We fit out small field robots for organic vegetable farms, each one set up for a single farm's beds and tools.
We need an autonomous field crop robot: a light, battery-driven tool carrier that follows the crop rows on its own.

1. Volume: 10 a year.
2. Wheel tracks are 1,100 mm apart, centre to centre. The crop between them stands 850 mm wide and 250 mm high and must pass untouched.
3. Passes a 1.6 m gate driving straight. Fits a trailer bed 1.65 m long, under a cover 1.05 m high.
4. No more than 150 kg without a tool.
5. Carries our tools at the rear: 30 kg, up to 350 mm wide. Their faces have nine M8 screws on a 50 mm grid, centred 520 mm above ground, and two 8 mm dowels 124 mm apart, 25 mm above that centre. They need 24 V, 15 A and CAN.
6. A tine that catches a stone at full drive force must not bend anything.
7. Drives at 1 m/s, for 5 hours at an average draw of 250 W. Recharges overnight, within 10 hours.
8. Climbs, and stops on, slopes of 5 degrees with a tool fitted, forwards and backing.
9. Every wheel keeps carrying load where two diagonally opposite wheels stand 250 mm higher than the others.
10. Knows its position to 30 mm and its heading to 1 degree, also at standstill. The farms have satellite corrections over the mobile network.
11. Works outdoors in rain, dust and mud, to IP44.
12. A person on either side can stop it by hand. It works supervised, in a field closed to others.
13. With a flat battery, two people can push it away without tools.

The maker is a small farm machinery builder with its own machining, sheet metal and welding, and the usual outside suppliers for castings, plastics, rubber, gears, coating and electronics.

# The design

**What the field asks of the machine**

1. **Loads.** At the limits the robot weighs 150 + 30 = 180 kg. A 5 degree slope takes 180 × 9.81 × sin 5° = 154 N, and soft soil, at 0.15 of the weight, 265 N. The drives must hold about 420 N. I take 50 kg on one wheel, tripled by jolts: 1.5 kN.

2. **Four wheels on twisted ground.** A rigid frame lifts a wheel on the first ridge. Sprung wheels would let the tool's height wander. I hang the body between two rockers, each with a wheel at both ends, and couple them so that the body takes their mean pitch. With axles 1,070 mm apart, 250 mm needs asin(250/1070) = 13.5 degrees each way. When it backs, the casters swing forward, the axles stand 870 mm apart, and it needs asin(250/870) = 16.7. The stops stand at 17.

3. **Two driven wheels, two casters.** Four driven wheels that skid round would tear the tracks, and four steered ones double the drives. Two driven wheels in front steer by their difference in speed. Casters follow with 100 mm of trail. Their single fork legs stand outside the tyres, which leaves 974 mm between the tyres for the crop.

**Coupling the rockers inside a closed body**

4. **Bevel differential.** A cross bar would do it too, but 200 mm from the pivots its ends travel 58 mm each way, through slots in the body wall. Bevel gears need only two round shafts through the wall, each in a sealed flange bearing.

5. **Its load.** At peak the drives pull 900 N (decision 7). On a tine at ground level, 505 mm below the pivots, that is 455 N m, or 227 N m a rocker. I design for 250. Each of the four meshes carries 125 N m at a mean radius of 34 mm, or 3.7 kN, about 175 MPa at the root of module 4 gears with 20 teeth; case-hardened, they stand over 400. The cross shaft's blocks stand 193 mm apart and take 500/0.193 = 2.6 kN each.

6. **Alignment.** Four pillow blocks stand on one steel bed, faced from 12 to 10 mm after welding. A gauge sets them before they are bolted and pinned.

**Drive above the leaves**

7. **Motor, worm and chain.** A gearmotor on the axle would lie in soil and leaves. I put it beside the beam, and a chain runs down a closed leg outside the wheel. The motor gives 1.27 N m at 3,000 rpm. Worm 30:1 and chain 26/13 make 60:1, so the wheel turns at 50 rpm: 1.05 m/s on a 400 mm tyre. At 70% efficiency it gets 53 N m, and two wheels pull 530 N against the 420 needed. The driver limits the peak to 90 N m a wheel, which is 900 N in all and 45 N m at the gearbox, its rating.

8. **Chain and axle.** Peak chain pull is 90/0.0527 = 1.7 kN, a tenth of what breaks an 08B-1 (17.8 kN). Slots and a jack screw take the centres from 332 to 348 mm as it wears. The 25 mm axle overhangs its first bearing by 52 mm: 1.5 kN gives about 51 MPa.

9. **Pushing it dead.** A worm with a brake won't turn backwards. A 10 mm clevis pin with a spring clip drives each hub; pull both by hand and the hubs run free on bushes. In use the pin sees 3.6 kN on each shear plane, 46 MPa.

10. **Rocker and caster.** A 150 × 50 × 2 mm steel box is stiff for its weight: 1.5 kN at 530 mm gives about 30 MPa at the pivot. The caster's single leg bends under 1.5 kN × 83 mm: on a section of 65 × 10 mm that is about 115 MPa, in S355.

**Tool close to the pivots**

11. **Recess.** The tool face lies 95 mm inside the body's rear line, so the tool's weight acts nearer the pivots. A 12 mm aluminium plate on two frame rails has the M8 threads and dowel holes.

12. **Braces.** A caught tine pushes the upper rail with 900 × 446/233 = 1.7 kN. Spanning freely between the uprights, the 25 mm tube would see about 235 MPa, its yield point. Two 4 mm plates lead this force down to the main rails. Held by them it sees about 57 MPa; the lower rail, pulled with 2.6 kN, 86.

**Body, supply and senses**

13. **Covers.** Moulds make no sense for ten a year. Tray, band and lid are folded from 1.5 mm aluminium, with foam tape where they lap. A hatch opens the electronics from above.

14. **Battery.** 25.6 V × 60 Ah = 1,536 Wh, or 6.1 hours at 250 W. It lies low, ahead of the pivots, against the tool's weight.

15. **Position.** Two antennas 720 mm apart give heading at standstill: 10 mm of error between them is 0.8 degrees. A tilt sensor corrects for the body's lean. A post lifts the row camera, and a stereo camera looks forward through a window.

16. **Stopping.** There is one stop button a side, 122 mm behind the antenna, so that a palm reaches it. Their double contacts feed a two-channel safety relay, which drops the contactor and both drivers' safe-torque-off inputs. Either way alone stops the motors and sets the brakes.

17. **Cables.** One 14 mm cable a side arches from the lid's flank to the drive housing, with slack for the rocker. Inside, leads end in plugs or on studs. Those to the hatch and tray are cut longer than drawn where needed, so that either opens by 120 mm.

**How ten a year are made**

- Covers, decks, brackets: laser-cut and folded aluminium. Large sheets have their edges brushed before folding.
- Frame: sawn square tube and laser-cut plate, welded. Bed and cheeks are tapped after welding.
- Rockers and forks: box section, folded sheet, plate and turned bosses, welded. Sleeve seats are bored after welding.
- Shafts, hubs, bearing carriers: turned, and milled for keys and screws.
- Camera post and yoke: nylon powder printing, without tooling.
- Bought: motors, gearboxes, gears, bearings, chains, sprockets, wheels, battery, electric units, and two loose wheel chocks and a 10 A charger, neither in the model yet.
- Welded steel and white or green covers are powder coated, shafts zinc plated.

**Order of assembly**

1. Weld and coat the frame; add rivet nuts, buffers and mounts.
2. Fit the two electric decks.
3. Lay in the half-shafts with their gears, then the pinions and their shaft; gauge, bolt and pin the blocks.
4. Fit the tool plate, obstacle sensor, band and lid.
5. Complete each rocker on the bench, then key it to its half-shaft.
6. Hang the battery on keyholes from below, plug it in, close the tray.
7. Fit the hatch with antennas, buttons and post.

For service, the hatch reaches the electronics, the tray the battery, and a housing the chain.

**Check against the brief**

- Volume: met; no piece made here needs a mould.
- Tracks and crop: met driving forwards. 1,100 mm; 974 mm between tyres; 300 mm under the capped tool socket, the lowest point, before the tyres sag. A tool's own plug must stay above the crop too.
- Gate and trailer: met. 1,431 wide, 1,470 long, 920 mm high.
- Mass: 120 kg estimated; to be weighed.
- Tool: 30 kg, face, 24 V and CAN met; the swinging casters leave 500 mm for it. A steady 15 A isn't: blade fuses carry some 80% of their rating, so the tool's fuse and socket must go up to 20 A.
- Caught tine: the sections worked above hold at a steady 900 N. The jolt of 180 kg at 1.05 m/s, 99 J, is still to be worked out; if it bends anything, the tool needs a shear bolt. To be tested as a whole.
- Speed: 1.05 m/s on an unloaded tyre. That leaves under 5% for the tyre's squash and wheel slip, so firm ground and soft soil are to be tested, and the chain geared up if 1 m/s is missed. Running time: 6.1 hours by capacity, to be tested. Charging: 60 Ah at 10 A is 6 hours, met.
- Slope: the drives have the force to climb, 530 N against 420; the grip is to be tested. At 0.48 it takes half the weight on the driven wheels. Backing, they likely carry less: weight must then move forward. Backing downhill, the braked wheels carry an estimated 35% of the weight; at a grip of 0.48 they hold 0.17 of it, against 0.09 needed. To be tested.
- Twisted ground: met driving forwards, 1070 × sin 17° = 313 mm. Backing, 870 × sin 17° = 254 mm isn't sure: 0.4 mm on a buffer's height costs the 4 mm, so the buffers must be trimmed at assembly. Stops at 15 degrees would give only 225. At 17 degrees the band's lower corner stands 276 mm from the swivel, and the caster's tyre reaches 252 mm at that height. The motor cable's arch is about 289 mm long and needs 268 there, with bends of 42 mm radius.
- Position and heading: to be tested.
- IP44: to be tested.
- Stops: met, one a side, 364 mm in from the housing's side.
- Pushing: met without tools; the force is to be tested.

**Trade-offs and open points**

- The drive housings reach 162 mm outside the track line and stand 123 mm above ground, so that strip must be low. Where beds share a track, the next crop starts 125 mm out, and they'd cut 37 mm into it. The buyer must say; if so, they must become slimmer.
- Casters turned outwards widen the robot to 1,700 mm: no turning in a gate. Turned inwards they reach 175 mm into the crop, so it should change direction off the bed. Must it ever back off a stone in mid-bed? That is a question to the buyer. If so, the casters need locks that keep them trailing.
- With the pins out it has no brakes. Two chocks come with the robot and stay with the supervisor, who sets them at the drive wheels before the pins are pulled; once they are taken away, two people have 154 N to hold on 5 degrees.
- With a tool, I estimate that it slides from about 8 degrees when backing downhill, since a steeper slope takes more weight off the braked wheels. So the computer must read the tilt sensor and refuse to back down more than 6 degrees (not programmed yet), which leaves one for ruts on a 5 degree slope.
- The model has no bumper, hence the supervision. The supervisor's own protection is missed: before release the robot needs contact bumpers front and rear in the stop circuit, as deep as the measured stopping distance asks; beyond the 180 mm left on the trailer they must fold. The front one must pass over the 250 mm crop; the rear one must do so too, clear the casters' swing and reach past the tool.
- The camera post hides a narrow strip of sky from each antenna, up to about 14 degrees.

design.py (build123d, millimetres) builds the pieces and their assembly, and ends with product, the parts list, where each made piece names the folder of its shop programs. Its other words: bodies: what moves as one, the first standing still; joins: how the copies of a body hold; joints: a tree, each at 0 in the pose drawn; stops: copies that meet at the end of a range; couples: gears, screws, belts and cables; rolls: how it runs on the floor; cables: drawn only; order: each copy with the way it comes from, and how far; show: about six seconds of the product at work; along: threaded on before the wire is fixed; carries: the load of its use; yearly: how many are made in a year; spec: the ratings, loads, sizes and flows of such a product; drives: what moves each axis; tools: tool points with their payload; tolerances: datums, sizes and fits that matter, by piece. Part 1 of 4:

FILE: design.py
"""Autonomous field robot: an eight-sided body hung by a bevel differential between two rockers
each with a chain-driven wheel in front and a swivel caster behind. X is to the right, Y forward."""

import math
from functools import cache

from build123d import *


# ---------------------------------------------------------------- sizes

# Running gear
TRACK = 1100
TYRE_D, DRIVE_TYRE_W, CASTER_TYRE_W = 400, 106, 126
LUGS, LUG_H, LUG_W, LUG_SWEEP = 15, 12, 16, 42
RIM_SEAT_D, RIM_LIP_D, RIM_WALL, RIM_DISC_T, DRIVE_RIM_W, CASTER_RIM_W = 202, 230, 2, 3, 66, 90
WHEEL_PCD, WHEEL_PILOT_D, RIM_HOLE_D, RIM_CONE_D, RIM_DIMPLE = 100, 60, 14, 20, (28, 3)  # 4 x 100 trailer wheel
WHEEL_BOLT_D, WHEEL_BOLT_PITCH, WHEEL_BOLT_L, WHEEL_BOLT_CONE, WHEEL_BOLT_HEAD = 12, 1.5, 18, 60, (17, 10)  # its M12x1.5 cone bolts
AXLE_Z, PIVOT_Z = TYRE_D / 2, 505
DRIVE_Y, SWIVEL_Y, TRAIL = 530, -440, 100
ROCK = 17  # travel of a rocker each way

# Covers
BODY_W, BODY_L, BODY_CORNER = 960, 560, 120
RECESS_W, RECESS_DEPTH = 610, 95
SKIN, SKIN_R, SEAM, LAP_GAP = 1.5, 2, 0.5, 1.4
EDGE_BREAK, RELIEF_L = 0.25, 6  # large sheets have their cut edges brushed in the flat; the small corner reliefs are drawn square
TAPE_W, FILM, FILM_T = 10, (414, 196), 0.5
TRAY_Z, BAND_Z, BAND_H, LID_Z = 320, 408, 201, 700
DISH_H, DISH_INSET, EAVE = 94, 74, 4
OPENING_W, OPENING_L, OPENING_R = 744, 274, 20
TOP_T, TOP_GAP, TOP_INSET = 3, 4.5, 74
GASKET_T, GASKET_W, FOAM_T, FOAM_GAP = 6.4, 12, 2, 1.4  # the hatch's foam, and that of post, lid, tray and legs
TOP_SCREWS = [(x, y) for x in (-290, -110, 110, 290) for y in (-167, 167)] + [(-394, 0), (394, 20)]  # the last lets the plate fit one way only
DRAINS, DRAIN_D, TOOL_SOCKET_AT = [(-380, 0), (380, 0)], 8, (-99, -114)
WINDOW_W, WINDOW_H, WINDOW_TAPER, WINDOW_Z, PANE_T, PANE_LAP = 620, 64, 40, 515, 3, 18
PANE_STUDS = [(x, z) for x in range(-260, 261, 104) for z in (-41, 41)] + [(-319, 0), (319, 0)]
PANE_FOAM_T, PANE_SPACER, PANE_FRAME_T, PANE_STUD_L = 3, (6, 5), 3, 16

# Fittings on the top plate
ANTENNA_X, ANTENNA_D, RADOME_H, ANTENNA_CONE_H = 360, 134, 22, 38
STALK_D, STALK_H, FOOT_D, FOOT_H = 20, 80, 44, 8
STUD_D, STUD_PITCH, STUD_L, STUD_RELIEF = 15.875, 25.4 / 11, 18, (12.5, 4)  # 5/8-11 UNC survey thread
COAX_X, TNC_Z = 322, 4
STOP_AT, STOP_HEAD_D, STOP_H, STOP_HOLE = (348, -122), 42, 56, 22.3  # clear of the antenna for a palm; IEC 60947 22 mm cut-out
POST_Y, POST_W, POST_L, POST_H, POST_R, POST_LEAN, POST_WALL = 72, 60, 68, 160, 12, 14, 3
POST_SCREWS, POST_LEADS, POST_PAD, GROMMET_D = (42, 50), (50, 24), 9, 8
YOKE_W, YOKE_L, YOKE_H, YOKE_EAR, YOKE_BASE, YOKE_Y, YOKE_SCREWS = 62, 44, 52, 14, 7, 106, (20, -11)
CAMERA_H, CAMERA_L, CAMERA_Z = 26, 36, 25
AERIAL_Z = 82
ISOLATOR_AT, ISOLATOR_HOLE, ISOLATOR_SCREWS = (-56, 50), 35, 52
CHARGE_AT, START_AT, VENT_AT = (-192, 0), (-231, 0), (190, 0)
STOP_DEPTH, ISOLATOR_DEPTH, FITTING_DEPTH, AERIAL_STUD = 46, 36, 22, 8  # down to the plugs
GLAND_Y, GLAND_Z, GLAND_H, MOTOR_CABLE_D, LOOP_TOP = 80, 656, 30, 14, (520, 78, 698)

# Frame of square tube
TUBE, TUBE_WALL, RAIL_WALL = 25, 1.5, 2
POST_X, RAIL_Y = 340, 72
BED_T, BED_STOCK, BED_W, BED_ARM, BED_SLOT, BED_SLOTS, BED_WINDOW = 10, 2, 236, 140, 60, (112, 164), (122, 44)
BED_FACED, BED_CLAMPS = 244, (100, 270)
BRACE_X, BRACE_T, BRACE_TIP, BRACE_WAIST_Z, BRACE_KNEE = 124, 4, 12, 484, (-40, 494)
CHEEK_T, CHEEK_W, CHEEK_Z, CHEEK_H, CHEEK_SLOT = 10, 184, 426, 158, 40
BAND_SCREWS = [(20, 444), (72, 568)]
TOOL_PLATE_T, TOOL_PLATE_W, TOOL_GRID, TOOL_Z, TOOL_SCREW_X, TOOL_SINK = 12, 148, 50, 520, 60, (13, 6)
TOOL_DOWEL_X, TOOL_DOWEL = 62, (8, 9)  # H7 holes for the tool's two dowels
PLUG_T = 3
RIVNUT_D, RIVNUT_HEAD, RIVNUT_L = 9, 1.5, 12

# Differential
MITRE_MODULE, MITRE_TEETH, MITRE_FACE, MITRE_BACK, MITRE_HUB_D, MITRE_BACKLASH = 4, 20, 18, 75, 54, 0.3
GEAR_SEAT_D, GEAR_BORE_D = 24.99, 24.95  # 25 h6, over which the bearing slides, in 25 T7
SHAFT_D, PIVOT_D, SHAFT_BAR_D, SHAFT_START = 25, 30, 34, 29
BUSH_D, BUSH_PRESS, PINION_BUSH_L, THRUST_WASHER = 28, 0.03, 40, (26, 44, 1.5)  # wrapped bushes ISO 3547, in 28 H7
COVER, COVER_T, COVER_POSTS, COVER_LIFT = (148, 124), 1.5, (120, 96), 100
BLOCK_H, BLOCK_BOLTS, BLOCK_FOOT, BLOCK_RING = 36.5, 105, 15, (19.8, 14.3)  # UCP205
BLOCK_PIN, BLOCK_PINS = (4, 24), (46, 14)
GEAR_BLOCK = MITRE_BACK + BLOCK_RING[0]
PINION_BLOCK, SHAFT_STEP = GEAR_BLOCK + THRUST_WASHER[2], GEAR_BLOCK + BLOCK_RING[1]
FLANGE_D, FLANGE_EAR, FLANGE_BOLTS, FLANGE_T, FLANGE_RING = 70, 11, 90, 12, (3, 33)  # SBLF206
LEVER_X, LEVER_T, LEVER_L, BUFFER_D, BUFFER_H = 430, 34, 172, 25, 15
KEY_W, KEY_H, KEY_SEAT, KEY_ROOF, KEY_PRESS = 8, 7, 4, 3.3, 0.02  # DIN 6885 for shafts of 22 to 30; seats P9
GEAR_KEY, LEVER_KEY, BOSS_KEY, SPROCKET_KEY = 40, 32, 63, 25
SLIP, CHAMFER, SHAFT_PRESS, SEAT_PRESS = 0.03, 0.5, 0.01, 0.02  # bearings sit in k5 and N7
RING_SLIP, SEAT_SPARE, END_SPARE = 0.015, 0.3, 1  # a caster's inner rings slide on g6; its second seat is deeper, and its shaft shorter, than the stack

# Rocker
BEAM_W, BEAM_H, BEAM_WALL, BEAM_R = 50, 150, 2, 4
BEAM_WINDOW = (125, 70, 90)  # y, length, height
BOSS_D, BOSS_END, PIVOT_CAP_D, PIVOT_CAP_T, PIVOT_CAP_HOLE = 56, 581, 48, 5, 10.5
SLEEVE_D, SLEEVE_H, SLEEVE_RECESS, COPE = 58, 154, 14, 18
LEG_ANGLE, LEG_L = 60, 348
LEG_X, LEG_W, LEG_DEPTH, LEG_T, LEG_R, LEG_PLATE_T, LEG_HEAD = 659, 150, 48, 3, 3, 2, 12
LEG_WINDOW, LEG_PORT, LEG_NOTCH, LEG_ACCESS, LEG_GASKET_W, JACK_X, JACK_L = (64, 150), 128, 27, 14, 8, 643, 40
WALL_T, WALL_OFFSET, FLOOR_LAP, BULKHEAD_Y, WALL_STEP_Z = 3, LEG_W / 2, 20, 61, 552
HOUSING_W, HOUSING_TOP, HOUSING_BOTTOM, HOUSING_TOE_Z, HOUSING_NOSE_Y, HOUSING_TOE_CUT = 170, 588, 420, 123, 612, 40
HOUSING_REAR_Y, HOUSING_LEG_DEPTH, GUARD_L = 40, 67, 86
HOUSING_SCREWS = [(a, b) for a in (72, 268) for b in (-55, 55)]  # along and across the leg
ELBOW_ALONG, ELBOW_Z = 48, 480

# Drive
CHAIN_PITCH, CHAIN_LINKS, ROLLER_D, CHAIN_INNER, CHAIN_PLATE_H = 12.7, 72, 8.51, 7.75, 11.8  # ISO 606 08B-1
CHAIN_CENTRES, TAKE_UP = 332, 17  # a new chain; the slots run from 1 below that to LEG_L, which takes up 3.4% of wear
SMALL_TEETH, BIG_TEETH, TOOTH_W, SPROCKET_L, SPROCKET_X = 13, 26, 7.2, 28, 672
WORM_RATIO, WORM_CENTRES, GEARBOX_W, GEARBOX_PCD, GEARBOX_NECK, OUTPUT_D = 30, 40, 82, 75, 70, 18
GEARBOX_L, GEARBOX_H = 100, 116
MOTOR_SQUARE, MOTOR_L, MOTOR_BRAKE_L, MOTOR_PCD, MOTOR_SHAFT_D, MOTOR_FLANGE_T = 80, 104, 44, 90, 14, 8
MOTOR_NM, MOTOR_RPM, DRIVE_EFFICIENCY = 1.27, 3000, 0.7
HUB_D, HUB_T, HUB_IN, HUB_OUT, HUB_BOSS_D, HUB_PILOT_L, HUB_FLOAT = 124, 18, 44, 24, 42, 4, 0.3
HUB_BUSH_L, HUB_BUSH_FLANGE = 15, (35, 1.5)
DRIVE_PIN_D, DRIVE_PIN_HOLE, DRIVE_PIN_L, DRIVE_PIN_HEAD, DRIVE_PIN_AT = 10, 10.1, 50, (18, 4), -14  # ISO 2341
CLIP_WIRE, CLIP_HOLE, CLIP_AT, CLIP_GRIP, CLIP_TIP = 2, 3.2, 45.5, 0.2, 12
COLLAR_D, CARRIER_X = 32, 595
CARRIER_D, CARRIER_FLANGE_D, CARRIER_FLANGE_T, CARRIER_PILOT_D = 68, 132, 12, 62
CARRIER_PCD, CARRIER_SCREW_COUNT = 80, 6  # the heads lie inside the chain, whose joining link has 5 mm to the leg
B6205, B6204, B6005 = (25, 52, 15, 33.6), (20, 47, 14, 28.6), (25, 47, 12, 32)  # bore, outside, width, inner ring

# Caster
FORK_T, FORK_X, CROWN_L, CROWN_Z, FORK_FOOT_R, FORK_DROP = 10, 78, 76, 415, 28, 36
GUSSET_W, GUSSET_H, GUSSET_T = 34, 70, 6
STEM_COLLAR_D, STEM_SPIGOT_D, SPIGOT_PROUD, STEM_SPACER = 31, 27, 7, (30, 26)
STUB_COLLAR_D, STUB_SPIGOT_D, STUB_SPACER, CASTER_HUB_IN, CASTER_HUB_OUT = 27, 24, (25, 21), 22, 44

# Electrics
BATTERY, BATTERY_Y, BATTERY_Z, BATTERY_SOCKET = (500, 190, 96), 103, 330, (99, 55)
BATTERY_SCREWS = (-60, 40)  # uneven, so that the pack fits one way only
POWER_PLUG_D, POWER_POLES = 30, (7, -7)
CRADLE_T, CRADLE_LIP, CRADLE_EAR, CRADLE_SCREW_X, KEYHOLE_D, KEYHOLE_L = 2, 20, 36, 274, 12, 14
DECK_X, DECK_W, DECK_L, DECK_T, MOUNT_SPAN, MOUNT_D, MOUNT_H = 280, 290, 286, 3, 264, 20, 15
BOARD_W, BOARD_L, BOARD_T, BOARD_AT, BOARD_HOLES, BOARD_LIFT = 120, 90, 1.6, (56, -88), (110, 80), 12
SENSOR, SENSOR_PLUG_H, BRACKET_T, BRACKET_W, SENSOR_SCREWS = (124, 30, 30), 12, 2, 148, 95
EAR, EAR_T, SOCKET_H, PLUG_H, MOTOR_SOCKET = 7, 2, 8, 24, (43, -4)
UNITS = {  # length, width, height, sockets, studs
    "Motor driver": (118, 76, 34, [(-44, -24), (-22, -24), (-44, -1)], [(-44, 22), (-22, 22)]),
    "Contactor": (50, 48, 56, [(-12, -14), (12, -14)], [(-14, 11), (14, 11)]),
    "Safety relay": (150, 28, 40, [(x, 0) for x in range(-63, 64, 21)], []),
    "Main fuse": (58, 24, 20, [], [(-18, 0), (18, 0)]),
    "Fuse block": (76, 36, 20, [], [(x, y) for x in (-27, -9, 9, 27) for y in (9, -9)]),
    "Tool relay": (36, 36, 26, [(0, 8)], [(-9, -9), (9, -9)]),
    "Minus bar": (92, 20, 14, [], [(x, 0) for x in (-36, -18, 0, 18, 36)]),
    "Converter": (64, 54, 24, [(20, 14), (-20, 14), (-20, -14)], []),
    "Computer": (110, 86, 40, [(x, y) for y in (30, -30) for x in (-39, -13, 13, 39)], []),
    "Router": (66, 74, 25, [(-20, -24), (0, -24), (20, -24)], []),
    "Receiver": (66, 54, 22, [(-20, 14), (0, -14), (20, 14)], []),
    "Tilt sensor": (36, 24, 14, [(0, 0)], []),
}
DECKS = {  # places from the middle of the deck
    1: {"Motor driver": (44, 100), "Contactor": (-78, 112), "Main fuse": (-78, 46), "Fuse block": (30, 41), "Minus bar": (-70, -42),
        "Converter": (-68, -104), "Tool relay": (112, 41)},
    -1: {"Motor driver": (-44, 100), "Router": (76, 100), "Computer": (-50, -88), "Receiver": (76, -106), "Tilt sensor": (76, -46),
         "Safety relay": (20, 42)},
}

# Sizes that follow
SIDE_X = TRACK / 2
BAND_IN = BODY_W / 2 - SKIN
END_Y = BODY_L / 2 - RECESS_DEPTH - SKIN - TOOL_PLATE_T - RIVNUT_HEAD - TUBE / 2  # the tool plate backs the recess
BED_Z = PIVOT_Z - BLOCK_H
RAIL_TOP = BED_Z - BED_T
RAIL_Z = RAIL_TOP - TUBE / 2
UPRIGHT_Z = TRAY_Z + SKIN + PLUG_T
UPRIGHT_L = LID_Z - SKIN - PLUG_T - UPRIGHT_Z
TOP_RAIL_Z = UPRIGHT_Z + UPRIGHT_L - TUBE / 2 - 4
MAIN_RAIL_L, END_RAIL_L, TIE_L = 2 * (BAND_IN - CHEEK_T), 2 * POST_X - TUBE, 2 * END_Y - TUBE
TOP_Z = LID_Z + TOP_GAP + TOP_T
DECK_Z = RAIL_TOP + RIVNUT_HEAD + MOUNT_H + DECK_T
BUFFER_X = LEVER_X + LEVER_T / 2
LEVER_R = PIVOT_Z - RAIL_TOP - RIVNUT_HEAD - BUFFER_H
BOSS_X = BAND_IN + FLANGE_RING[1]
BEAM_Z, BEAM_OUT = PIVOT_Z - BEAM_H / 2, SIDE_X + BEAM_W / 2
LEG_COS, LEG_SIN = math.cos(math.radians(LEG_ANGLE)), math.sin(math.radians(LEG_ANGLE))
OUTPUT_Y, OUTPUT_Z = DRIVE_Y - LEG_L * LEG_COS, AXLE_Z + LEG_L * LEG_SIN  # the gearbox's output at the top of its slots
GEARBOX_Y, GEARBOX_Z = DRIVE_Y - CHAIN_CENTRES * LEG_COS, AXLE_Z + CHAIN_CENTRES * LEG_SIN  # and with a new chain
LEG_OUT = LEG_X + LEG_DEPTH + LEG_PLATE_T
HOUSING_X = LEG_OUT + RIVNUT_HEAD + SKIN
GEARBOX_X = LEG_X - GEARBOX_W / 2
CARRIER_L = LEG_X + LEG_T - CARRIER_X
SLEEVE_Z = PIVOT_Z - SLEEVE_H / 2
STEM_L = SLEEVE_H - SLEEVE_RECESS
WHEEL_RATIO = WORM_RATIO * BIG_TEETH / SMALL_TEETH
PITCH = {3: 0.5, 4: 0.7, 5: 0.8, 6: 1, 8: 1.25, 10: 1.5}
CLEAR = {3: 3.4, 4: 4.5, 5: 5.5, 6: 6.6, 8: 9, 10: 11}
CLINCH_HOLE, STANDOFF_HOLE, PANEL_HOLE = {4: 5.4}, {3: 4.2, 5: 7.1}, {12: 12.3, 16: 16.3, 25: 25.3}
UP, DOWN = (Align.CENTER, Align.CENTER, Align.MIN), (Align.CENTER, Align.CENTER, Align.MAX)


def grid(width, length):
    """The four corners of a hole pattern."""
    return [(a * width / 2, b * length / 2) for a in (-1, 1) for b in (-1, 1)]


def circle_of(pcd, start=45, count=4):
    return [(pcd / 2 * math.cos(t), pcd / 2 * math.sin(t)) for t in (math.radians(start + k * 360 / count) for k in range(count))]


def on_leg(along, across):
    """(y, z) of a point of the leg: along it from its head down to the axle, and across it toward the front."""
    return OUTPUT_Y + along * LEG_COS + across * LEG_SIN, OUTPUT_Z - along * LEG_SIN + across * LEG_COS


def leg_y(z, across):
    """Where a line that runs beside the leg's axis passes the height z."""
    return OUTPUT_Y + ((OUTPUT_Z - z) * LEG_COS + across) / LEG_SIN


# ---------------------------------------------------------------- features, each added to the part being built


def rounds(*steps, start=0, at=(0, 0), mode=Mode.ADD):
    """Cylinders in a row along Z, each as (diameter, z where it ends)."""
    for d, end in steps:
        with Locations((*at, min(start, end))):
            Cylinder(d / 2, abs(end - start), align=UP, mode=mode)
        start = end


def bore(*steps, start=0, at=(0, 0)):
    rounds(*steps, start=start, at=at, mode=Mode.SUBTRACT)


def turned(profile, mode=Mode.ADD):
    """A half section of (radius, z) points, revolved about Z."""
    with BuildSketch(Plane.XZ) as half:
        Polygon(*profile, align=None)
    revolve(half.sketch, Axis.Z, mode=mode)


def lead_in(part, *rims, size=CHAMFER):
    """Chamfers the round edges given as (diameter, z)."""
    round_edges = part.edges().filter_by(GeomType.CIRCLE)
    chamfer([e for e in round_edges if any(abs(2 * e.radius - d) < 0.01 and (e.arc_center - Vector(0, 0, z)).length < 0.01 for d, z in rims)], size)


def break_edges(part, t=SKIN):
    """Chamfers a sheet's outline and cut-outs on both faces. Its round holes lie under heads, nuts or film."""
    cut_faces = [f for f in part.faces() if 2 * f.area < t * sum(e.length for e in f.edges())]
    rims = [e for f in cut_faces for e in f.edges()]
    chamfer([e for e in rims if rims.count(e) == 1 and e.length > RELIEF_L and not e.is_closed], EDGE_BREAK)


def drilled_depth(d, depth):
    return depth + 3 * PITCH[d]


def tapped(d, depth, z, way):
    """A blind thread on the axis, from z toward way (1 or -1), with its core hole and the drill's point."""
    core, deep = (d - PITCH[d]) / 2, drilled_depth(d, depth)
    tip = deep + core * math.tan(math.radians(20))
    turned([(r, z + way * h) for r, h in ((0, 0), (d / 2, 0), (d / 2, depth), (core, depth), (core, deep), (0, tip))], Mode.SUBTRACT)


def holes(d, points, depth, plane=Plane.XY):
    """Round holes from a plane, along its normal."""
    with BuildSketch(plane) as spots:
        with Locations(*points):
            Circle(d / 2)
    extrude(spots.sketch, amount=depth, mode=Mode.SUBTRACT)


def key_seat(d, middle, length, width=KEY_W, depth=KEY_SEAT):
    """A shaft's round-ended key seat, on its +X side."""
    with BuildSketch(Plane.YZ.offset(d / 2 - depth)) as seat:
        with Locations((0, middle)):
            SlotOverall(length, width - KEY_PRESS, rotation=90)
    extrude(seat.sketch, amount=depth + 4, mode=Mode.SUBTRACT)


def keyway(d, start, end, width=KEY_W, roof=KEY_ROOF):
    """A hub's keyway, on its +X side."""
    with Locations((0, 0, start)):
        Box(d / 2 + roof, width, end - start, align=(Align.MIN, Align.CENTER, Align.MIN), mode=Mode.SUBTRACT)


def hexagon(flats, start, end):
    with BuildSketch(Plane.XY.offset(start)) as outline:
        RegularPolygon(flats / 2, 6, major_radius=False)
    extrude(outline.sketch, amount=end - start)


def plate(outline, thickness, plane=Plane.XY, corner=0):
    with BuildSketch(plane) as blank:
        Polygon(*outline, align=None)
        if corner:
            fillet(blank.vertices(), corner)
    extrude(blank.sketch, amount=thickness, dir=plane.z_dir)


def box_section(width, height, wall, radius, plane, length):
    with BuildSketch(plane) as section:
        RectangleRounded(width, height, radius)
        RectangleRounded(width - 2 * wall, height - 2 * wall, radius - wall, mode=Mode.SUBTRACT)
    extrude(section.sketch, amount=length)


def bend(a, b, angle=90, t=SKIN, r=SKIN_R, plane=Plane.XY):
    """Bends up the edge a to b of a sheet that lies on the plane, with the metal to the right of that edge.
    Gives the plane of the flange that follows: X along the edge from a, Y away from the bend."""
    a, b = (plane.from_local_coords(tuple(p)[:2]) for p in (a, b))
    edge = Plane(a, x_dir=b - a, z_dir=plane.z_dir)
    with BuildSketch(Plane(a, x_dir=edge.x_dir, z_dir=-edge.y_dir)) as cut_face:
        Rectangle((b - a).length, t, align=Align.MIN)
    revolve(cut_face.sketch, Axis(a + edge.z_dir * (r + t), edge.x_dir), angle)
    return Plane(edge.location * Pos(0, 0, r + t) * Rot(angle, 0, 0) * Pos(0, 0, -r - t))


def set_back(angle, radius):
    """From a bend's sharp corner to where its radius starts."""
    return radius * math.tan(math.radians(angle / 2))


def sides(points):
    return list(zip(points, points[1:] + points[:1]))


def inset(points, by):
    """A clockwise outline with each side moved inward by its own amount."""
    lines = []
    for (a, b), amount in zip(sides([Vector(p) for p in points]), by):
        way = (b - a).normalized()
        lines.append((a + Vector(way.Y, -way.X) * amount, way))
    return [p + u * ((q - p).cross(v).Z / u.cross(v).Z) for (p, u), (q, v) in zip(lines[-1:] + lines[:-1], lines)]


def shortened(a, b, at_a, at_b):
    way = (Vector(b) - Vector(a)).normalized()
    return Vector(a) + way * at_a, Vector(b) - way * at_b


# ---------------------------------------------------------------- covers of the body

OVER, UNDER = 1, -1  # the lid laps over the band, and the band over the tray
FEET = grid(2 * POST_X, 2 * END_Y)  # the uprights, to which both are screwed
DISH_RISE = DISH_H - SKIN
DISH_SLOPE = math.degrees(math.atan2(DISH_RISE, DISH_INSET))


def plan(out=0, recess=0):
    """The body's outline, clockwise from the recess's left lip. out moves the eight sides outward, recess the three faces of the recess."""
    w, l, c = BODY_W / 2 + out, BODY_L / 2 + out, BODY_CORNER + out * (2 - math.sqrt(2))
    floor, flank = RECESS_DEPTH - BODY_L / 2 - recess, (RECESS_W - BODY_L) / 2 - recess * math.sqrt(2)
    right = [(w - c, l), (w, l - c), (w, c - l), (w - c, -l), (flank + l, -l)]
    return [(-x, y) for x, y in right[::-1]] + right + [(flank - floor, floor), (floor - flank, floor)]


def dish_outlines(lap):
    """Round the flat and round the rim."""
    return [plan(lap * EAVE - less, lap * (LAP_GAP + SKIN)) for less in (DISH_INSET, 0)]


def dish(lap):
    """Lid and tray: a flat with nine sloping flanks."""
    # The corner seams are TIG-welded shut and dressed, but drawn with their welding gap
    (foot, rim), back = dish_outlines(lap), set_back(DISH_SLOPE, SKIN_R)
    flat, slant = inset(foot, [back] * 9 + [0] * 3), math.hypot(DISH_RISE, DISH_INSET) - back
    plate(flat, SKIN)
    for k in range(9):
        a, b = shortened(flat[k], flat[k + 1], SEAM, SEAM)
        flank = bend(a, b, DISH_SLOPE)
        left, right = (flank.to_local_coords(Vector(*rim[i], DISH_H)).X + gap for i, gap in ((k, SEAM), (k + 1, -SEAM)))
        plate([(0, 0), ((b - a).length, 0), (right, slant), (left, slant)], SKIN, flank)


def recess_face(lap):
    """The middle one of the recess's three faces."""
    return Plane((0, dish_outlines(lap)[1][10][1] + SKIN, SKIN), x_dir=(1, 0, 0), z_dir=(0, -1, 0))


def recess_wall(lap):
    """The three upright faces that close a dish at the recess."""
    foot, rim = dish_outlines(lap)
    x, face, back = rim[10][0], recess_face(lap), set_back(45, SKIN_R)
    plate([(back - x, 0), (x - back, 0), (x - back, DISH_RISE), (back - x, DISH_RISE)], SKIN, face)
    near, far = (math.dist(rim[10], p[9]) - back for p in (foot, rim))
    outline = [(0, 0), (0, near - 2), (2, near + 1.5), (DISH_RISE, far - 0.3), (DISH_RISE, 0)]
    plate(outline, SKIN, bend((back - x, 0), (back - x, DISH_RISE), 45, plane=face))
    plate([(DISH_RISE - u, v) for u, v in outline], SKIN, bend((x - back, DISH_RISE), (x - back, 0), 45, plane=face))


def lid_gland(side):
    """Where a motor cable leaves the lid's flank, with the lid upside down: on the outer face, looking outward."""
    slope = math.radians(DISH_SLOPE)
    rise = LID_Z - GLAND_Z - SKIN
    inner = Vector(side * (BODY_W / 2 + EAVE - DISH_INSET + rise / math.tan(slope)), GLAND_Y, SKIN + rise)
    out = Vector(side * math.sin(slope), 0, -math.cos(slope))
    return Plane(inner + out * SKIN, x_dir=(0, 1, 0), z_dir=out)


@cache
def make_lid(brushed=True):
    with BuildPart() as lid:
        dish(OVER)
        with BuildSketch():
            RectangleRounded(OPENING_W, OPENING_L, OPENING_R)
        extrude(amount=SKIN, mode=Mode.SUBTRACT)
        holes(CLEAR[6], FEET, SKIN)
        holes(STANDOFF_HOLE[5], [(-x, y) for x, y in TOP_SCREWS], SKIN)  # the lid lies upside down here
        for side in (1, -1):
            holes(PANEL_HOLE[25], [(0, 0)], -SKIN, lid_gland(side))
        if brushed:
            break_edges(lid)
    return lid.part


@cache
def make_tray(brushed=True):
    with BuildPart() as tray:
        dish(UNDER)
        holes(CLEAR[6], FEET, SKIN)
        holes(PANEL_HOLE[12], DRAINS, SKIN)
        holes(PANEL_HOLE[25], [TOOL_SOCKET_AT], SKIN)
        if brushed:
            break_edges(tray)
    return tray.part


@cache
def make_lid_recess(brushed=True):
    with BuildPart() as wall:
        recess_wall(OVER)
        if brushed:
            break_edges(wall)
    return wall.part


@cache
def make_tray_recess(brushed=True):
    with BuildPart() as wall:
        recess_wall(UNDER)
        if brushed:
            break_edges(wall)
    return wall.part


def flange_outline(play=0):
    """A flange bearing's round middle, drawn out along Y to its two ears."""
    big, small, ear = FLANGE_D / 2 + play, FLANGE_EAR + play, FLANGE_BOLTS / 2
    lean = math.asin((big - small) / ear)
    (a, b), (c, d) = ((r * math.cos(lean), y + r * math.sin(lean)) for r, y in ((big, 0), (small, ear)))
    with BuildSketch() as outline:
        with BuildLine():
            for way in (1, -1):
                ThreePointArc((way * a, -b), (way * big, 0), (way * a, b))
                ThreePointArc((-c, way * d), (0, way * (ear + small)), (c, way * d))
                Line((a, way * b), (c, way * d))
                Line((-a, way * b), (-c, way * d))
        make_face()
    return outline.sketch


def band_outline():
    with BuildSketch() as outline:
        Polygon(*plan(), align=None)
        hollow = [v for v in outline.vertices() if abs(v.Y - plan()[10][1]) < 0.01]
        fillet([v for v in outline.vertices() if v not in hollow], SKIN_R + SKIN)
        fillet([v for v in outline.vertices() if abs(v.Y - plan()[10][1]) < 0.01], SKIN_R)
    return outline.sketch


def band(way):
    """The half of the band ahead of the pivots (1) or behind them (-1), notched round the flange bearings."""
    outline = band_outline()
    with BuildSketch() as strip:
        add(outline)
        offset(amount=-SKIN, mode=Mode.SUBTRACT)
        with Locations((0, way * (BODY_L + SEAM) / 2)):
            Rectangle(2 * BODY_W, BODY_L, mode=Mode.INTERSECT)
    extrude(strip.sketch, amount=BAND_H)
    notch = flange_outline(SEAM)
    with BuildSketch(Plane.YZ) as openings:
        with Locations((0, PIVOT_Z - BAND_Z)):
            add(notch, rotation=90)
        with Locations(*[(way * y, z - BAND_Z) for y, z in BAND_SCREWS]):
            Circle(CLEAR[6] / 2 + 0.2)
    extrude(openings.sketch, amount=BODY_W, both=True, mode=Mode.SUBTRACT)


def window_outline(lap=0):
    w, h = WINDOW_W / 2 + lap, WINDOW_H / 2 + lap
    right = [(w - WINDOW_TAPER, h), (w, h / 3), (w, -h / 3), (w - WINDOW_TAPER, -h)]
    return right + [(-x, -z) for x, z in right]


@cache
def make_front_band(brushed=True):
    with BuildPart() as half:
        band(1)
        front = Plane((0, BODY_L / 2, WINDOW_Z - BAND_Z), x_dir=(1, 0, 0), z_dir=(0, -1, 0))
        with BuildSketch(front) as slot:
            Polygon(*window_outline(), align=None)
            fillet(slot.vertices(), 6)
        extrude(amount=SKIN, mode=Mode.SUBTRACT)
        holes(4, PANE_STUDS, SKIN, front)
        if brushed:
            break_edges(half)
    return half.part


@cache
def make_rear_band(brushed=True):
    with BuildPart() as half:
        band(-1)
        holes(CLEAR[8] + 1, tool_grid(BAND_Z) + tool_dowels(BAND_Z), -SKIN, Plane.XZ.offset(BODY_L / 2 - RECESS_DEPTH))  # for the tool
        if brushed:
            break_edges(half)
    return half.part


@cache
def make_lid_seal():
    """Foam tape inside the lid's rim, drawn at its free thickness: the band's upper edge squeezes it by 30%, and the lid lifts off."""
    slope = math.radians(DISH_SLOPE)
    with BuildPart() as tape:
        for less, mode in ((0, Mode.ADD), (FOAM_T, Mode.SUBTRACT)):
            for rise in (0, TAPE_W * math.sin(slope)):
                with BuildSketch(Plane.XY.offset(LID_Z - DISH_H + rise)):
                    Polygon(*plan(EAVE - rise / math.tan(slope) - less / math.sin(slope), LAP_GAP - less), align=None)
            loft(ruled=True, mode=mode)
    return tape.part


@cache
def make_band_seal():
    """Sealant gunned down a butt seam of the band and round the flange bearing."""
    notch, flange = flange_outline(SEAM), flange_outline()
    with BuildPart() as bead:
        with BuildSketch(Plane.YZ.offset(BAND_IN)):
            with Locations((0, BAND_Z + BAND_H / 2)):
                Rectangle(SEAM, BAND_H)
            with Locations((0, PIVOT_Z)):
                add(notch, rotation=90)
                add(flange, rotation=90, mode=Mode.SUBTRACT)
        extrude(amount=SKIN)
    return bead.part


@cache
def make_tray_seal():
    """Foam tape inside the band, drawn at its free thickness: the tray's rim squeezes it by a quarter."""
    outline = band_outline()
    with BuildPart() as tape:
        with BuildSketch(Plane.XY.offset(TRAY_Z + DISH_H - TAPE_W / 2)):
            offset(outline, -SKIN)
            offset(amount=-FOAM_T, mode=Mode.SUBTRACT)
        extrude(amount=TAPE_W)
    return tape.part


@cache
def make_blanking_film():
    """Self-adhesive; closes the holes in the recess while no tool is fitted."""
    with BuildPart() as film:
        with BuildSketch():
            RectangleRounded(*FILM, 2)
        extrude(amount=FILM_T)
    return film.part


@cache
def make_window():
    with BuildPart() as pane:
        plate(window_outline(PANE_LAP), PANE_T, corner=6)
        holes(PANE_SPACER[0] + 2, PANE_STUDS, PANE_T)  # room for the acrylic to grow
    return pane.part


def window_border(thickness, hole_d):
    plate(window_outline(PANE_LAP), thickness, corner=6)
    with BuildSketch() as opening:
        Polygon(*window_outline(1), align=None)
        fillet(opening.vertices(), 6)
    extrude(opening.sketch, amount=thickness, mode=Mode.SUBTRACT)
    holes(hole_d, PANE_STUDS, thickness)


@cache
def make_window_gasket():
    """Foam, drawn at its free thickness: the pane squeezes it by a third."""
    with BuildPart() as gasket:
        window_border(PANE_FOAM_T, PANE_SPACER[0] + 0.4)
    return gasket.part


@cache
def make_window_frame():
    """Drawn down onto spacers, it presses the pane evenly on its gasket: it bows 0.1 between two studs, of 1 of squeeze."""
    with BuildPart() as frame:
        window_border(PANE_FRAME_T, CLEAR[4] + 0.3)
    return frame.part


def both_sides(x, y):
    return [(x, y), (-x, y)]


ISOLATOR_HOLES = [(ISOLATOR_AT[0], ISOLATOR_AT[1] + way * ISOLATOR_SCREWS / 2) for way in (1, -1)]
POST_HOLES = [(x, POST_Y + y) for x, y in grid(*POST_SCREWS)]


@cache
def make_top_plate(brushed=True):
    with BuildPart() as top:
        plate(plan(-TOP_INSET), TOP_T, corner=6)
        holes(CLEAR[5], TOP_SCREWS, TOP_T)
        holes(CLEAR[8], both_sides(ANTENNA_X, 0), TOP_T)
        holes(PANEL_HOLE[12], both_sides(COAX_X, 0), TOP_T)
        holes(STOP_HOLE, both_sides(*STOP_AT), TOP_T)
        holes(PANEL_HOLE[16], [CHARGE_AT, VENT_AT], TOP_T)
        holes(PANEL_HOLE[12], [START_AT], TOP_T)
        holes(ISOLATOR_HOLE, [ISOLATOR_AT], TOP_T)
        holes(CLEAR[4], ISOLATOR_HOLES + POST_HOLES, TOP_T)
        with BuildSketch():
            with Locations((0, POST_Y)):
                SlotOverall(*POST_LEADS, rotation=90)
        extrude(amount=TOP_T, mode=Mode.SUBTRACT)
        if brushed:
            break_edges(top, TOP_T)
    return top.part


@cache
def make_gasket():
    """Foam, drawn at its free thickness: the top plate squeezes it by 30%, down to the standoffs."""
    with BuildPart() as gasket:
        with BuildSketch():
            RectangleRounded(OPENING_W + 2 * GASKET_W + 2, OPENING_L + 2 * GASKET_W + 2, OPENING_R + GASKET_W + 1)
            RectangleRounded(OPENING_W + 2, OPENING_L + 2, OPENING_R + 1, mode=Mode.SUBTRACT)
        extrude(amount=GASKET_T)
    return gasket.part


# ---------------------------------------------------------------- fittings on the top plate

STALK_THREAD = 20


@cache
def make_antenna_stalk():
    with BuildPart() as stalk:
        rounds((STALK_D, STALK_H), (STUD_RELIEF[0], STALK_H + STUD_RELIEF[1]), (STUD_D, STALK_H + STUD_L))
        lead_in(stalk, (STALK_D, 0), (STALK_D, STALK_H))
        lead_in(stalk, (STUD_D, STALK_H + STUD_L), size=1.5)
        tapped(8, STALK_THREAD, 0, 1)
    return stalk.part


@cache
def make_antenna_foot():
    with BuildPart() as foot:
        rounds((FOOT_D, FOOT_H))
        lead_in(foot, (FOOT_D, FOOT_H), size=3)
        bore((CLEAR[8], FOOT_H))
    return foot.part


@cache
def make_antenna_base():
    r, h = ANTENNA_D / 2, ANTENNA_CONE_H
    with BuildPart() as base:
        turned([(0, 0), (17, 0), (24, 12), (46, 26), (r, h - 4), (r, h), (0, h)])
        bore((STUD_D, STUD_L + 2))
        rounds((11, 24), start=TNC_Z, at=(ANTENNA_X - COAX_X, 0))  # TNC socket
    return base.part


@cache
def make_antenna_radome():
    with BuildPart() as dome:
        with BuildSketch(Plane.XZ):
            Ellipse(ANTENNA_D / 2, RADOME_H)
            Rectangle(ANTENNA_D, 2 * RADOME_H, align=Align.MIN, mode=Mode.INTERSECT)
        revolve(axis=Axis.Z)
    return dome.part


@cache
def make_stop_button():
    with BuildPart() as button:
        rounds((14, -36), (22, 0), (38, 18), (29, 32), (STOP_HEAD_D, STOP_H), start=-STOP_DEPTH)  # plug, contact block, collar, neck, head
        fillet(button.edges().filter_by(GeomType.CIRCLE).sort_by(Axis.Z)[-1], 11)
        lead_in(button, (38, 18), (STOP_HEAD_D, 32), size=2.5)
    return button.part


@cache
def make_isolator():
    with BuildPart() as switch:
        with BuildSketch():
            SlotOverall(ISOLATOR_SCREWS + 16, 40, rotation=90)
        extrude(amount=3)
        holes(CLEAR[4], [(0, ISOLATOR_SCREWS / 2), (0, -ISOLATOR_SCREWS / 2)], 3)
        rounds((ISOLATOR_HOLE - 1, 0), (20, 18), (11, 36), start=-ISOLATOR_DEPTH)
        with BuildSketch(Plane.XZ):
            with Locations((0, 45)):
                RectangleRounded(42, 26, 10)
                SlotOverall(26, 10, mode=Mode.SUBTRACT)
        extrude(amount=4, both=True)
        bore((POWER_PLUG_D, SOCKET_H - ISOLATOR_DEPTH), start=-ISOLATOR_DEPTH)
    return switch.part


def panel_fitting(thread, below, *above):
    with BuildPart() as fitting:
        rounds((thread, 0), *above, start=-below)
        fillet(fitting.edges().filter_by(GeomType.CIRCLE).sort_by(Axis.Z)[-1], 1.5)
    return fitting.part


@cache
def make_charge_socket():
    return panel_fitting(16, FITTING_DEPTH, (24, 4), (19, 14), (24, 34))


@cache
def make_start_button():
    return panel_fitting(12, FITTING_DEPTH, (17, 4), (13, 18))


@cache
def make_vent():
    return panel_fitting(16, 12, (22, 2), (32, 8))


@cache
def make_drain_plug():
    return panel_fitting(12, 10, (18, 5))


@cache
def make_tool_socket():
    return panel_fitting(25, FITTING_DEPTH, (32, 3), (27, 8), (31, 20))


POST_TOP = Plane((0, POST_LEAN, POST_H))
YOKE_HOLES = [(way * YOKE_SCREWS[0] / 2, YOKE_SCREWS[1]) for way in (1, -1)]
AERIAL_SEAT = Plane((POST_W / 2, 18, AERIAL_Z), x_dir=(0, 0, 1), z_dir=(1, 0, 0))
CAMERA_LEAD = -36


@cache
def make_post():
    with BuildPart() as post:
        for wall, mode in ((0, Mode.ADD), (POST_WALL, Mode.SUBTRACT)):
            height = POST_H - (10 if wall else 0)
            with BuildSketch(Plane.XY, Plane((0, POST_LEAN * height / POST_H, height))):
                RectangleRounded(POST_W - 2 * wall, POST_L - 2 * wall, POST_R - wall)
            loft(ruled=True, mode=mode)
        for at in grid(*POST_SCREWS):
            rounds((14, 12), at=at)
        with BuildSketch():  # room for the gasket; the screws clamp on four pads
            Rectangle(2 * POST_W, 2 * POST_L)
            with Locations(*grid(*POST_SCREWS)):
                Circle(POST_PAD / 2, mode=Mode.SUBTRACT)
        extrude(amount=FOAM_GAP, mode=Mode.SUBTRACT)
        holes(5, grid(*POST_SCREWS), 10)
        holes(5, [(x, y + YOKE_Y - POST_Y - POST_LEAN) for x, y in YOKE_HOLES], -10, POST_TOP)
        holes(GROMMET_D, [(0, CAMERA_LEAD + YOKE_Y - POST_Y - POST_LEAN)], -10, POST_TOP)
        with BuildSketch(AERIAL_SEAT):
            Circle(7)
        extrude(amount=-8)
        holes(7, [(0, 0)], -8, AERIAL_SEAT)
    return post.part


@cache
def make_post_gasket():
    """Foam, drawn at its free thickness: the post squeezes it by 30%."""
    with BuildPart() as gasket:
        with BuildSketch():
            RectangleRounded(POST_W, POST_L, POST_R)
            SlotOverall(*POST_LEADS, rotation=90, mode=Mode.SUBTRACT)
        extrude(amount=FOAM_T)
        holes(POST_PAD + 0.4, grid(*POST_SCREWS), FOAM_T)
    return gasket.part


@cache
def make_grommet():
    with BuildPart() as grommet:
        rounds((GROMMET_D, 0), (GROMMET_D + 4, 2), start=-8)
        bore((4, 2), start=-8)
    return grommet.part


@cache
def make_camera_yoke():
    with BuildPart() as yoke:
        with BuildSketch(Plane.YZ) as ear:
            Rectangle(YOKE_L, YOKE_H, align=(Align.CENTER, Align.MIN))
            fillet(ear.vertices().group_by(Axis.Y)[-1], 12)
        extrude(amount=YOKE_W / 2, both=True)
        with Locations((0, 0, YOKE_BASE)):
            Box(YOKE_W - 2 * YOKE_EAR, YOKE_L, YOKE_H, align=UP, mode=Mode.SUBTRACT)
        holes(CLEAR[4], YOKE_HOLES, YOKE_BASE)
        holes(CLEAR[4], [(0, CAMERA_Z)], YOKE_W, Plane.YZ.offset(-YOKE_W / 2))
    return yoke.part


@cache
def make_camera():
    width = YOKE_W - 2 * YOKE_EAR
    with BuildPart() as camera:
        Box(width, CAMERA_L, CAMERA_H)
        fillet(camera.edges().filter_by(Axis.X), 4)
        with BuildSketch(Plane.XZ.offset(-CAMERA_L / 2)):
            Circle(10)
        extrude(amount=-14)
        for way in (1, -1):
            holes(4, [(0, 0)], -way * 8, Plane.YZ.offset(way * width / 2))
    return camera.part


@cache
def make_aerial():
    """Z is its stud, X the rod."""
    with BuildPart() as aerial:
        rounds((6, 0), (14, 8), (24, 30), start=-AERIAL_STUD)
        lead_in(aerial, (24, 8), (24, 30), size=3)
        with BuildSketch(Plane.YZ):
            with Locations((0, 19)):
                Circle(5)
        extrude(amount=56)
        with BuildSketch(Plane.YZ.offset(52)):
            with Locations((0, 19)):
                Circle(11)
        extrude(amount=28)
        fillet(aerial.edges().filter_by(GeomType.CIRCLE).sort_by(Axis.X)[-1], 5)
    return aerial.part


# ---------------------------------------------------------------- frame

MOUNT_X = [side * (DECK_X + way * MOUNT_SPAN / 2) for side in (1, -1) for way in (1, -1)]
TUBE_UNDER = Plane.XY.offset(-TUBE / 2)
VENT_D = 5


def frame_tube(length, wall=TUBE_WALL):
    box_section(TUBE, TUBE, wall, 2 * wall, Plane.YZ.offset(-length / 2), length)


@cache
def make_main_rail():
    with BuildPart() as rail:
        frame_tube(MAIN_RAIL_L, RAIL_WALL)
        holes(RIVNUT_D, [(x, 0) for x in MOUNT_X] + both_sides(BUFFER_X, 0), -RAIL_WALL, Plane.XY.offset(TUBE / 2))
        holes(RIVNUT_D, both_sides(CRADLE_SCREW_X, 0), RAIL_WALL, TUBE_UNDER)
    return rail.part


@cache
def make_end_rail():
    with BuildPart() as rail:
        frame_tube(END_RAIL_L)
        holes(RIVNUT_D, both_sides(CRADLE_SCREW_X, 0), TUBE_WALL, TUBE_UNDER)
        holes(RIVNUT_D, both_sides(TOOL_SCREW_X, 0), TUBE_WALL, Plane.XZ.offset(-TUBE / 2))
    return rail.part


@cache
def make_tie():
    with BuildPart() as tie:
        frame_tube(TIE_L)
        holes(VENT_D, [(0, 0)], TUBE_WALL, TUBE_UNDER)
    return tie.part


@cache
def make_upright():
    with BuildPart() as upright:
        frame_tube(UPRIGHT_L)
    return upright.part


@cache
def make_tool_brace():
    """X forward, Y up from the ground. Leads the tool's moment from the upper rear rail down to the rails on both sides of the bed."""
    rear, low, top = TUBE / 2 - END_Y, RAIL_TOP - TUBE, TOP_RAIL_Z + TUBE / 2 - 3
    near, far = RAIL_Y - TUBE / 2 - 0.2, RAIL_Y + TUBE / 2 + 0.2
    with BuildPart() as brace:
        plate([(rear, low), (-far, low), (-far, RAIL_TOP), (-near, RAIL_TOP), (-near, low), (near, low), (near, RAIL_TOP), (far - 5, RAIL_TOP),
               (far - 5, RAIL_TOP + 8), (TUBE, BRACE_WAIST_Z), (-TUBE, BRACE_WAIST_Z), BRACE_KNEE, (rear + BRACE_TIP, top), (rear, top)], BRACE_T)
    return brace.part


BED_BOLTS = grid(2 * GEAR_BLOCK, BLOCK_BOLTS) + grid(BLOCK_BOLTS, 2 * PINION_BLOCK)
BED_PINS = grid(2 * (GEAR_BLOCK + BLOCK_PINS[1]), 2 * BLOCK_PINS[0]) + grid(2 * BLOCK_PINS[0], 2 * (PINION_BLOCK + BLOCK_PINS[1]))


@cache
def make_bed(faced=True):
    """It is faced after welding, so that the four blocks stand in one plane; its two tips, by which it is held for that, stay as cut."""
    with BuildPart() as bed:
        with BuildSketch() as cross:
            Rectangle(BED_W, 2 * RAIL_Y + 10)
            Rectangle(BED_ARM, 2 * END_Y + 10)
            Rectangle(BED_SLOTS[0], BED_SLOT, mode=Mode.SUBTRACT)  # room for the gears, and to slide the pinions into mesh
            Rectangle(BED_SLOT, BED_SLOTS[1], mode=Mode.SUBTRACT)
            with Locations((0, BED_WINDOW[0]), (0, -BED_WINDOW[0])):
                Rectangle(BED_SLOT, BED_WINDOW[1], mode=Mode.SUBTRACT)
            fillet(cross.vertices(), 6)
        extrude(amount=BED_T + BED_STOCK)
        for d, points in ((10, BED_BOLTS), (6, grid(*COVER_POSTS)), (BLOCK_PIN[0], BED_PINS), (CLEAR[8], grid(*BED_CLAMPS))):
            holes(d, points, BED_T + BED_STOCK)
        if faced:
            with Locations((0, 0, BED_T)):
                Box(BED_W, BED_FACED, BED_STOCK, align=UP, mode=Mode.SUBTRACT)
    return bed.part


CHEEK_SCREWS = [(way * y, z - PIVOT_Z) for y, z in BAND_SCREWS for way in (1, -1)]


@cache
def make_cheek():
    """Side plate of the frame, open at the top so that the half-shaft drops in."""
    with BuildPart() as cheek:
        with BuildSketch():
            with Locations((0, CHEEK_Z - PIVOT_Z)):
                RectangleRounded(CHEEK_W, CHEEK_H, 6, align=(Align.CENTER, Align.MIN))
            with Locations((0, CHEEK_H / 2)):
                SlotCenterToCenter(CHEEK_H, CHEEK_SLOT, rotation=90, mode=Mode.SUBTRACT)
        extrude(amount=CHEEK_T)
        holes(10, both_sides(FLANGE_BOLTS / 2, 0), CHEEK_T)
        holes(6, CHEEK_SCREWS, CHEEK_T)
    return cheek.part


TOOL_PLATE_Z, TOOL_SCREWS = (RAIL_Z + TOP_RAIL_Z) / 2, grid(2 * TOOL_SCREW_X, TOP_RAIL_Z - RAIL_Z)


def tool_grid(origin=0):
    """The tool's nine screws, with heights from origin."""
    return [(a * TOOL_GRID, TOOL_Z - origin + b * TOOL_GRID) for a in (-1, 0, 1) for b in (-1, 0, 1)]


def tool_dowels(origin=0):
    return both_sides(TOOL_DOWEL_X, TOOL_Z - origin + TOOL_GRID / 2)


@cache
def make_tool_plate():
    """A tool hangs on its two dowels, and is held by M8 screws on a 50 mm grid, which clamp the rear band between tool and plate."""
    with BuildPart() as mount:
        with BuildSketch():
            RectangleRounded(TOOL_PLATE_W, TOP_RAIL_Z - RAIL_Z + TUBE, 8)
            with Locations((0, 70)):
                RectangleRounded(84, 70, 12, mode=Mode.SUBTRACT)
        extrude(amount=TOOL_PLATE_T)
        holes(CLEAR[6] + 1, TOOL_SCREWS, TOOL_PLATE_T)
        holes(TOOL_SINK[0], TOOL_SCREWS, -TOOL_SINK[1], Plane.XY.offset(TOOL_PLATE_T))
        holes(8, tool_grid(TOOL_PLATE_Z), TOOL_PLATE_T)
        holes(TOOL_DOWEL[0], tool_dowels(TOOL_PLATE_Z), -TOOL_DOWEL[1], Plane.XY.offset(TOOL_PLATE_T))
    return mount.part


@cache
def make_tube_plug():
    with BuildPart() as plug:
        with BuildSketch():
            RectangleRounded(TUBE, TUBE, 2 * TUBE_WALL)
        extrude(amount=-PLUG_T)
        with BuildSketch(Plane.XY.offset(-PLUG_T)):
            RectangleRounded(TUBE - 2 * TUBE_WALL, TUBE - 2 * TUBE_WALL, TUBE_WALL)
        extrude(amount=-15)
        bore((6, 0), start=-PLUG_T - 15)
    return plug.part


# ---------------------------------------------------------------- differential

GEAR_KEY_AT = MITRE_BACK - 2 - GEAR_KEY / 2
BOSS_KEY_AT = (BOSS_X + BOSS_END) / 2
SHAFT_END, END_THREAD = BOSS_END - 1, 22
PINION_END = PINION_BLOCK + BLOCK_RING[1] + 1


@cache
def make_half_shaft(stock=0):
    """Z is the distance from the middle of the robot. The gear's seat is turned with stock, and ground."""
    seat = GEAR_SEAT_D + 2 * stock
    with BuildPart() as shaft:
        rounds((seat, SHAFT_STEP), (SHAFT_BAR_D, LEVER_X), (PIVOT_D - SLIP, SHAFT_END), start=SHAFT_START)
        lead_in(shaft, (seat, SHAFT_START), size=1 + stock)
        lead_in(shaft, (PIVOT_D - SLIP, SHAFT_END), size=1)
        tapped(10, END_THREAD, SHAFT_END, -1)
        key_seat(SHAFT_D, GEAR_KEY_AT, GEAR_KEY)
        key_seat(PIVOT_D, BUFFER_X, LEVER_KEY)
        key_seat(PIVOT_D, BOSS_KEY_AT, BOSS_KEY)
    return shaft.part


@cache
def make_pinion_shaft():
    """Both pinions idle on it. The body's pitch moment lifts one and presses the other down: 2.6 kN on each block at 250 N m a rocker."""
    with BuildPart() as shaft:
        rounds((SHAFT_D - SLIP, PINION_END), start=-PINION_END)
        lead_in(shaft, (SHAFT_D - SLIP, -PINION_END), (SHAFT_D - SLIP, PINION_END), size=1)
    return shaft.part


@cache
def make_gear_cover():
    """Keeps the loom out of the gears; cable ties go through its slots."""
    with BuildPart() as cover:
        with BuildSketch():
            RectangleRounded(*COVER, 10)
            with GridLocations(80, 16, 2, 6):
                SlotOverall(10, 4, mode=Mode.SUBTRACT)
        extrude(amount=COVER_T)
        holes(CLEAR[6] + 0.4, grid(*COVER_POSTS), COVER_T)
    return cover.part

@cache
def make_cover_post():
    with BuildPart() as post:
        hexagon(10, 0, COVER_LIFT)
        rounds((6, 0), start=-BED_T)
        bore((6, COVER_LIFT), start=COVER_LIFT - 15)
    return post.part


def mitre_gear(bore_d, keyed):
    """Straight bevel teeth, laid out on the back cone; the pitch cone's apex is the origin."""
    m, half = MITRE_MODULE, math.sqrt(0.5)
    cone = m * MITRE_TEETH / 2 / half
    toe, base = 1 - MITRE_FACE / cone, cone * math.cos(math.radians(20))
    involute = lambda r: math.tan(math.acos(min(base / r, 1))) - math.acos(min(base / r, 1))

    def flank(r, way):
        turn = way * ((math.pi * m + MITRE_BACKLASH) / 4 / cone + involute(r) - involute(cone)) / half
        point = Vector(r * half * math.cos(turn), r * half * math.sin(turn), (2 * cone - r) * half)
        return point * (cone / ((point.X + point.Z) * half))

    heel = lambda r, k=1: (k * r * half, k * (2 * cone - r) * half)
    tip, root = cone + m, cone - 1.25 * m
    with BuildPart() as gear:
        with BuildLine(mode=Mode.PRIVATE) as gap:
            for way in (1, -1):
                ThreePointArc(flank(base, way), flank(cone + 0.5, way), flank(tip + 1, way))
            Polyline(flank(base, 1), flank(root, 1), flank(root, -1), flank(base, -1))
            Line(flank(tip + 1, 1), flank(tip + 1, -1))
        gaps = Solid.make_loft([scale(gap.wire(), k, about=(0, 0, 0), mode=Mode.PRIVATE).wire() for k in (toe - 0.1, 1.1)], ruled=True)
        front, back = heel(root - 2, toe), heel(root - 2)
        turned([(0, front[1]), front, heel(tip, toe), heel(tip), back, (MITRE_HUB_D / 2, back[1]), (MITRE_HUB_D / 2, MITRE_BACK), (0, MITRE_BACK)])
        with PolarLocations(0, MITRE_TEETH, start_angle=180 / MITRE_TEETH):
            add(gaps, mode=Mode.SUBTRACT)
        bore((bore_d, MITRE_BACK))
        if keyed:
            keyway(SHAFT_D, 0, MITRE_BACK)
    return gear.part


@cache
def make_mitre_gear():
    """Pressed onto its oiled half-shaft, warmed to 100 C at most to spare its case and the seals of the bearing behind it.
    The fit carries the torque without play; the key times the teeth and backs it up."""
    return mitre_gear(GEAR_BORE_D, keyed=True)


@cache
def make_mitre_pinion():
    return mitre_gear(BUSH_D, keyed=False)


def bush(length, flange=None):
    """From Z = 0 down into its seat."""
    top = flange[1] if flange else 0
    with BuildPart() as sleeve:
        rounds((BUSH_D + BUSH_PRESS, 0), *[flange] * bool(flange), start=-length)
        bore((SHAFT_D + 0.02, top), start=-length)
    return sleeve.part


@cache
def make_pinion_bush():
    return bush(PINION_BUSH_L)


INSERT_D, INSERT_SCREW = 35, 4.2


@cache
def make_pillow_block():
    """Z along the shaft, X up."""
    with BuildPart() as block:
        with BuildSketch(Plane.YZ.offset(-BLOCK_H)):
            RectangleRounded(140, 38, 6)
        extrude(amount=BLOCK_FOOT)
        with BuildSketch(Plane.XY.offset(-11.5)):
            Circle(34.5)
            Polygon((0, 34.5), (0, -34.5), (-BLOCK_H, -41), (-BLOCK_H, 41), align=None)
        extrude(amount=23)
        bore((52, -8.5), (INSERT_D + 0.4, 8.5), (52, 20), start=-20)
        with BuildSketch(Plane.YZ.offset(-BLOCK_H)):
            with Locations(*both_sides(BLOCK_BOLTS / 2, 0)):
                SlotOverall(19, 13)
        extrude(amount=BLOCK_FOOT, mode=Mode.SUBTRACT)
        holes(BLOCK_PIN[0], both_sides(*BLOCK_PINS), BLOCK_FOOT, Plane.YZ.offset(-BLOCK_H))
        with BuildSketch(Plane.YZ.offset(34)):
            Circle(3)
        extrude(amount=9)  # grease nipple
    return block.part


@cache
def make_pillow_insert():
    with BuildPart() as ring:
        rounds((INSERT_D, BLOCK_RING[1]), start=-BLOCK_RING[0])
        bore((SHAFT_D, BLOCK_RING[1]), start=-BLOCK_RING[0])
        holes(6, [(0, INSERT_SCREW - BLOCK_RING[0])], INSERT_D, Plane.YZ)
    return ring.part


@cache
def make_flange_bearing():
    with BuildPart() as flange:
        extrude(flange_outline(), amount=FLANGE_T)
        rounds((68, 21))
        bore((62, FLANGE_RING[0]), (41.4, 19), (60, 21))
        holes(CLEAR[10] + 0.5, [(0, FLANGE_BOLTS / 2), (0, -FLANGE_BOLTS / 2)], FLANGE_T)
    return flange.part


@cache
def make_flange_insert():
    with BuildPart() as ring:
        rounds((41, FLANGE_RING[1]), start=FLANGE_RING[0])
        bore((PIVOT_D, FLANGE_RING[1]))
    return ring.part


@cache
def make_stop_lever():
    """X is up. Its flanks land flat on the buffers at the ends of the rocker's travel."""
    tilt = math.radians(ROCK)
    tangent, tip = (LEVER_R * math.cos(tilt), LEVER_R * math.sin(tilt)), LEVER_R / math.cos(tilt) - LEVER_L / 2 * math.tan(tilt)
    half = [tangent, (tip, LEVER_L / 2), (-tip, LEVER_L / 2), (-tangent[0], tangent[1])]
    with BuildPart() as lever:
        with BuildSketch() as outline:
            Circle(LEVER_R)
            Polygon(*half, *[(-x, -y) for x, y in half], align=None)
            fillet([v for v in outline.vertices() if abs(v.Y) > LEVER_L / 2 - 1], 2)
        extrude(amount=LEVER_T)
        bore((PIVOT_D, LEVER_T))
        lead_in(lever, (PIVOT_D, 0), (PIVOT_D, LEVER_T))
        keyway(PIVOT_D, 0, LEVER_T)
    return lever.part


def spacer(outside, inside, length, play=0.2):
    with BuildPart() as ring:
        rounds((outside, length))
        bore((inside + play, length))
        lead_in(ring, (inside + play, 0), (inside + play, length), size=0.3)
    return ring.part


@cache
def make_pivot_spacer():
    """It sets the half-shaft's gear in its mesh, and is faced to the length measured on its frame."""
    return spacer(38, PIVOT_D, BAND_IN + FLANGE_RING[0] - LEVER_X - LEVER_T)


@cache
def make_pivot_cap():
    with BuildPart() as cap:
        rounds((PIVOT_CAP_D, PIVOT_CAP_T))
        lead_in(cap, (PIVOT_CAP_D, PIVOT_CAP_T), size=1.5)
        bore((PIVOT_CAP_HOLE, PIVOT_CAP_T))
    return cap.part


BUFFER_STUD = 12


@cache
def make_rocker_buffer():
    with BuildPart() as buffer:
        rounds((6, 0), (BUFFER_D, BUFFER_H), start=-BUFFER_STUD)
    return buffer.part


@cache
def make_deck_mount():
    with BuildPart() as bobbin:
        rounds((6, 0), (MOUNT_D, MOUNT_H), (6, MOUNT_H + BUFFER_STUD), start=-BUFFER_STUD)
    return bobbin.part


# ---------------------------------------------------------------- rocker

BEAM_START, BEAM_END = SWIVEL_Y + COPE, leg_y(PIVOT_Z, WALL_OFFSET)
BEAM_MITRE = 90 - LEG_ANGLE
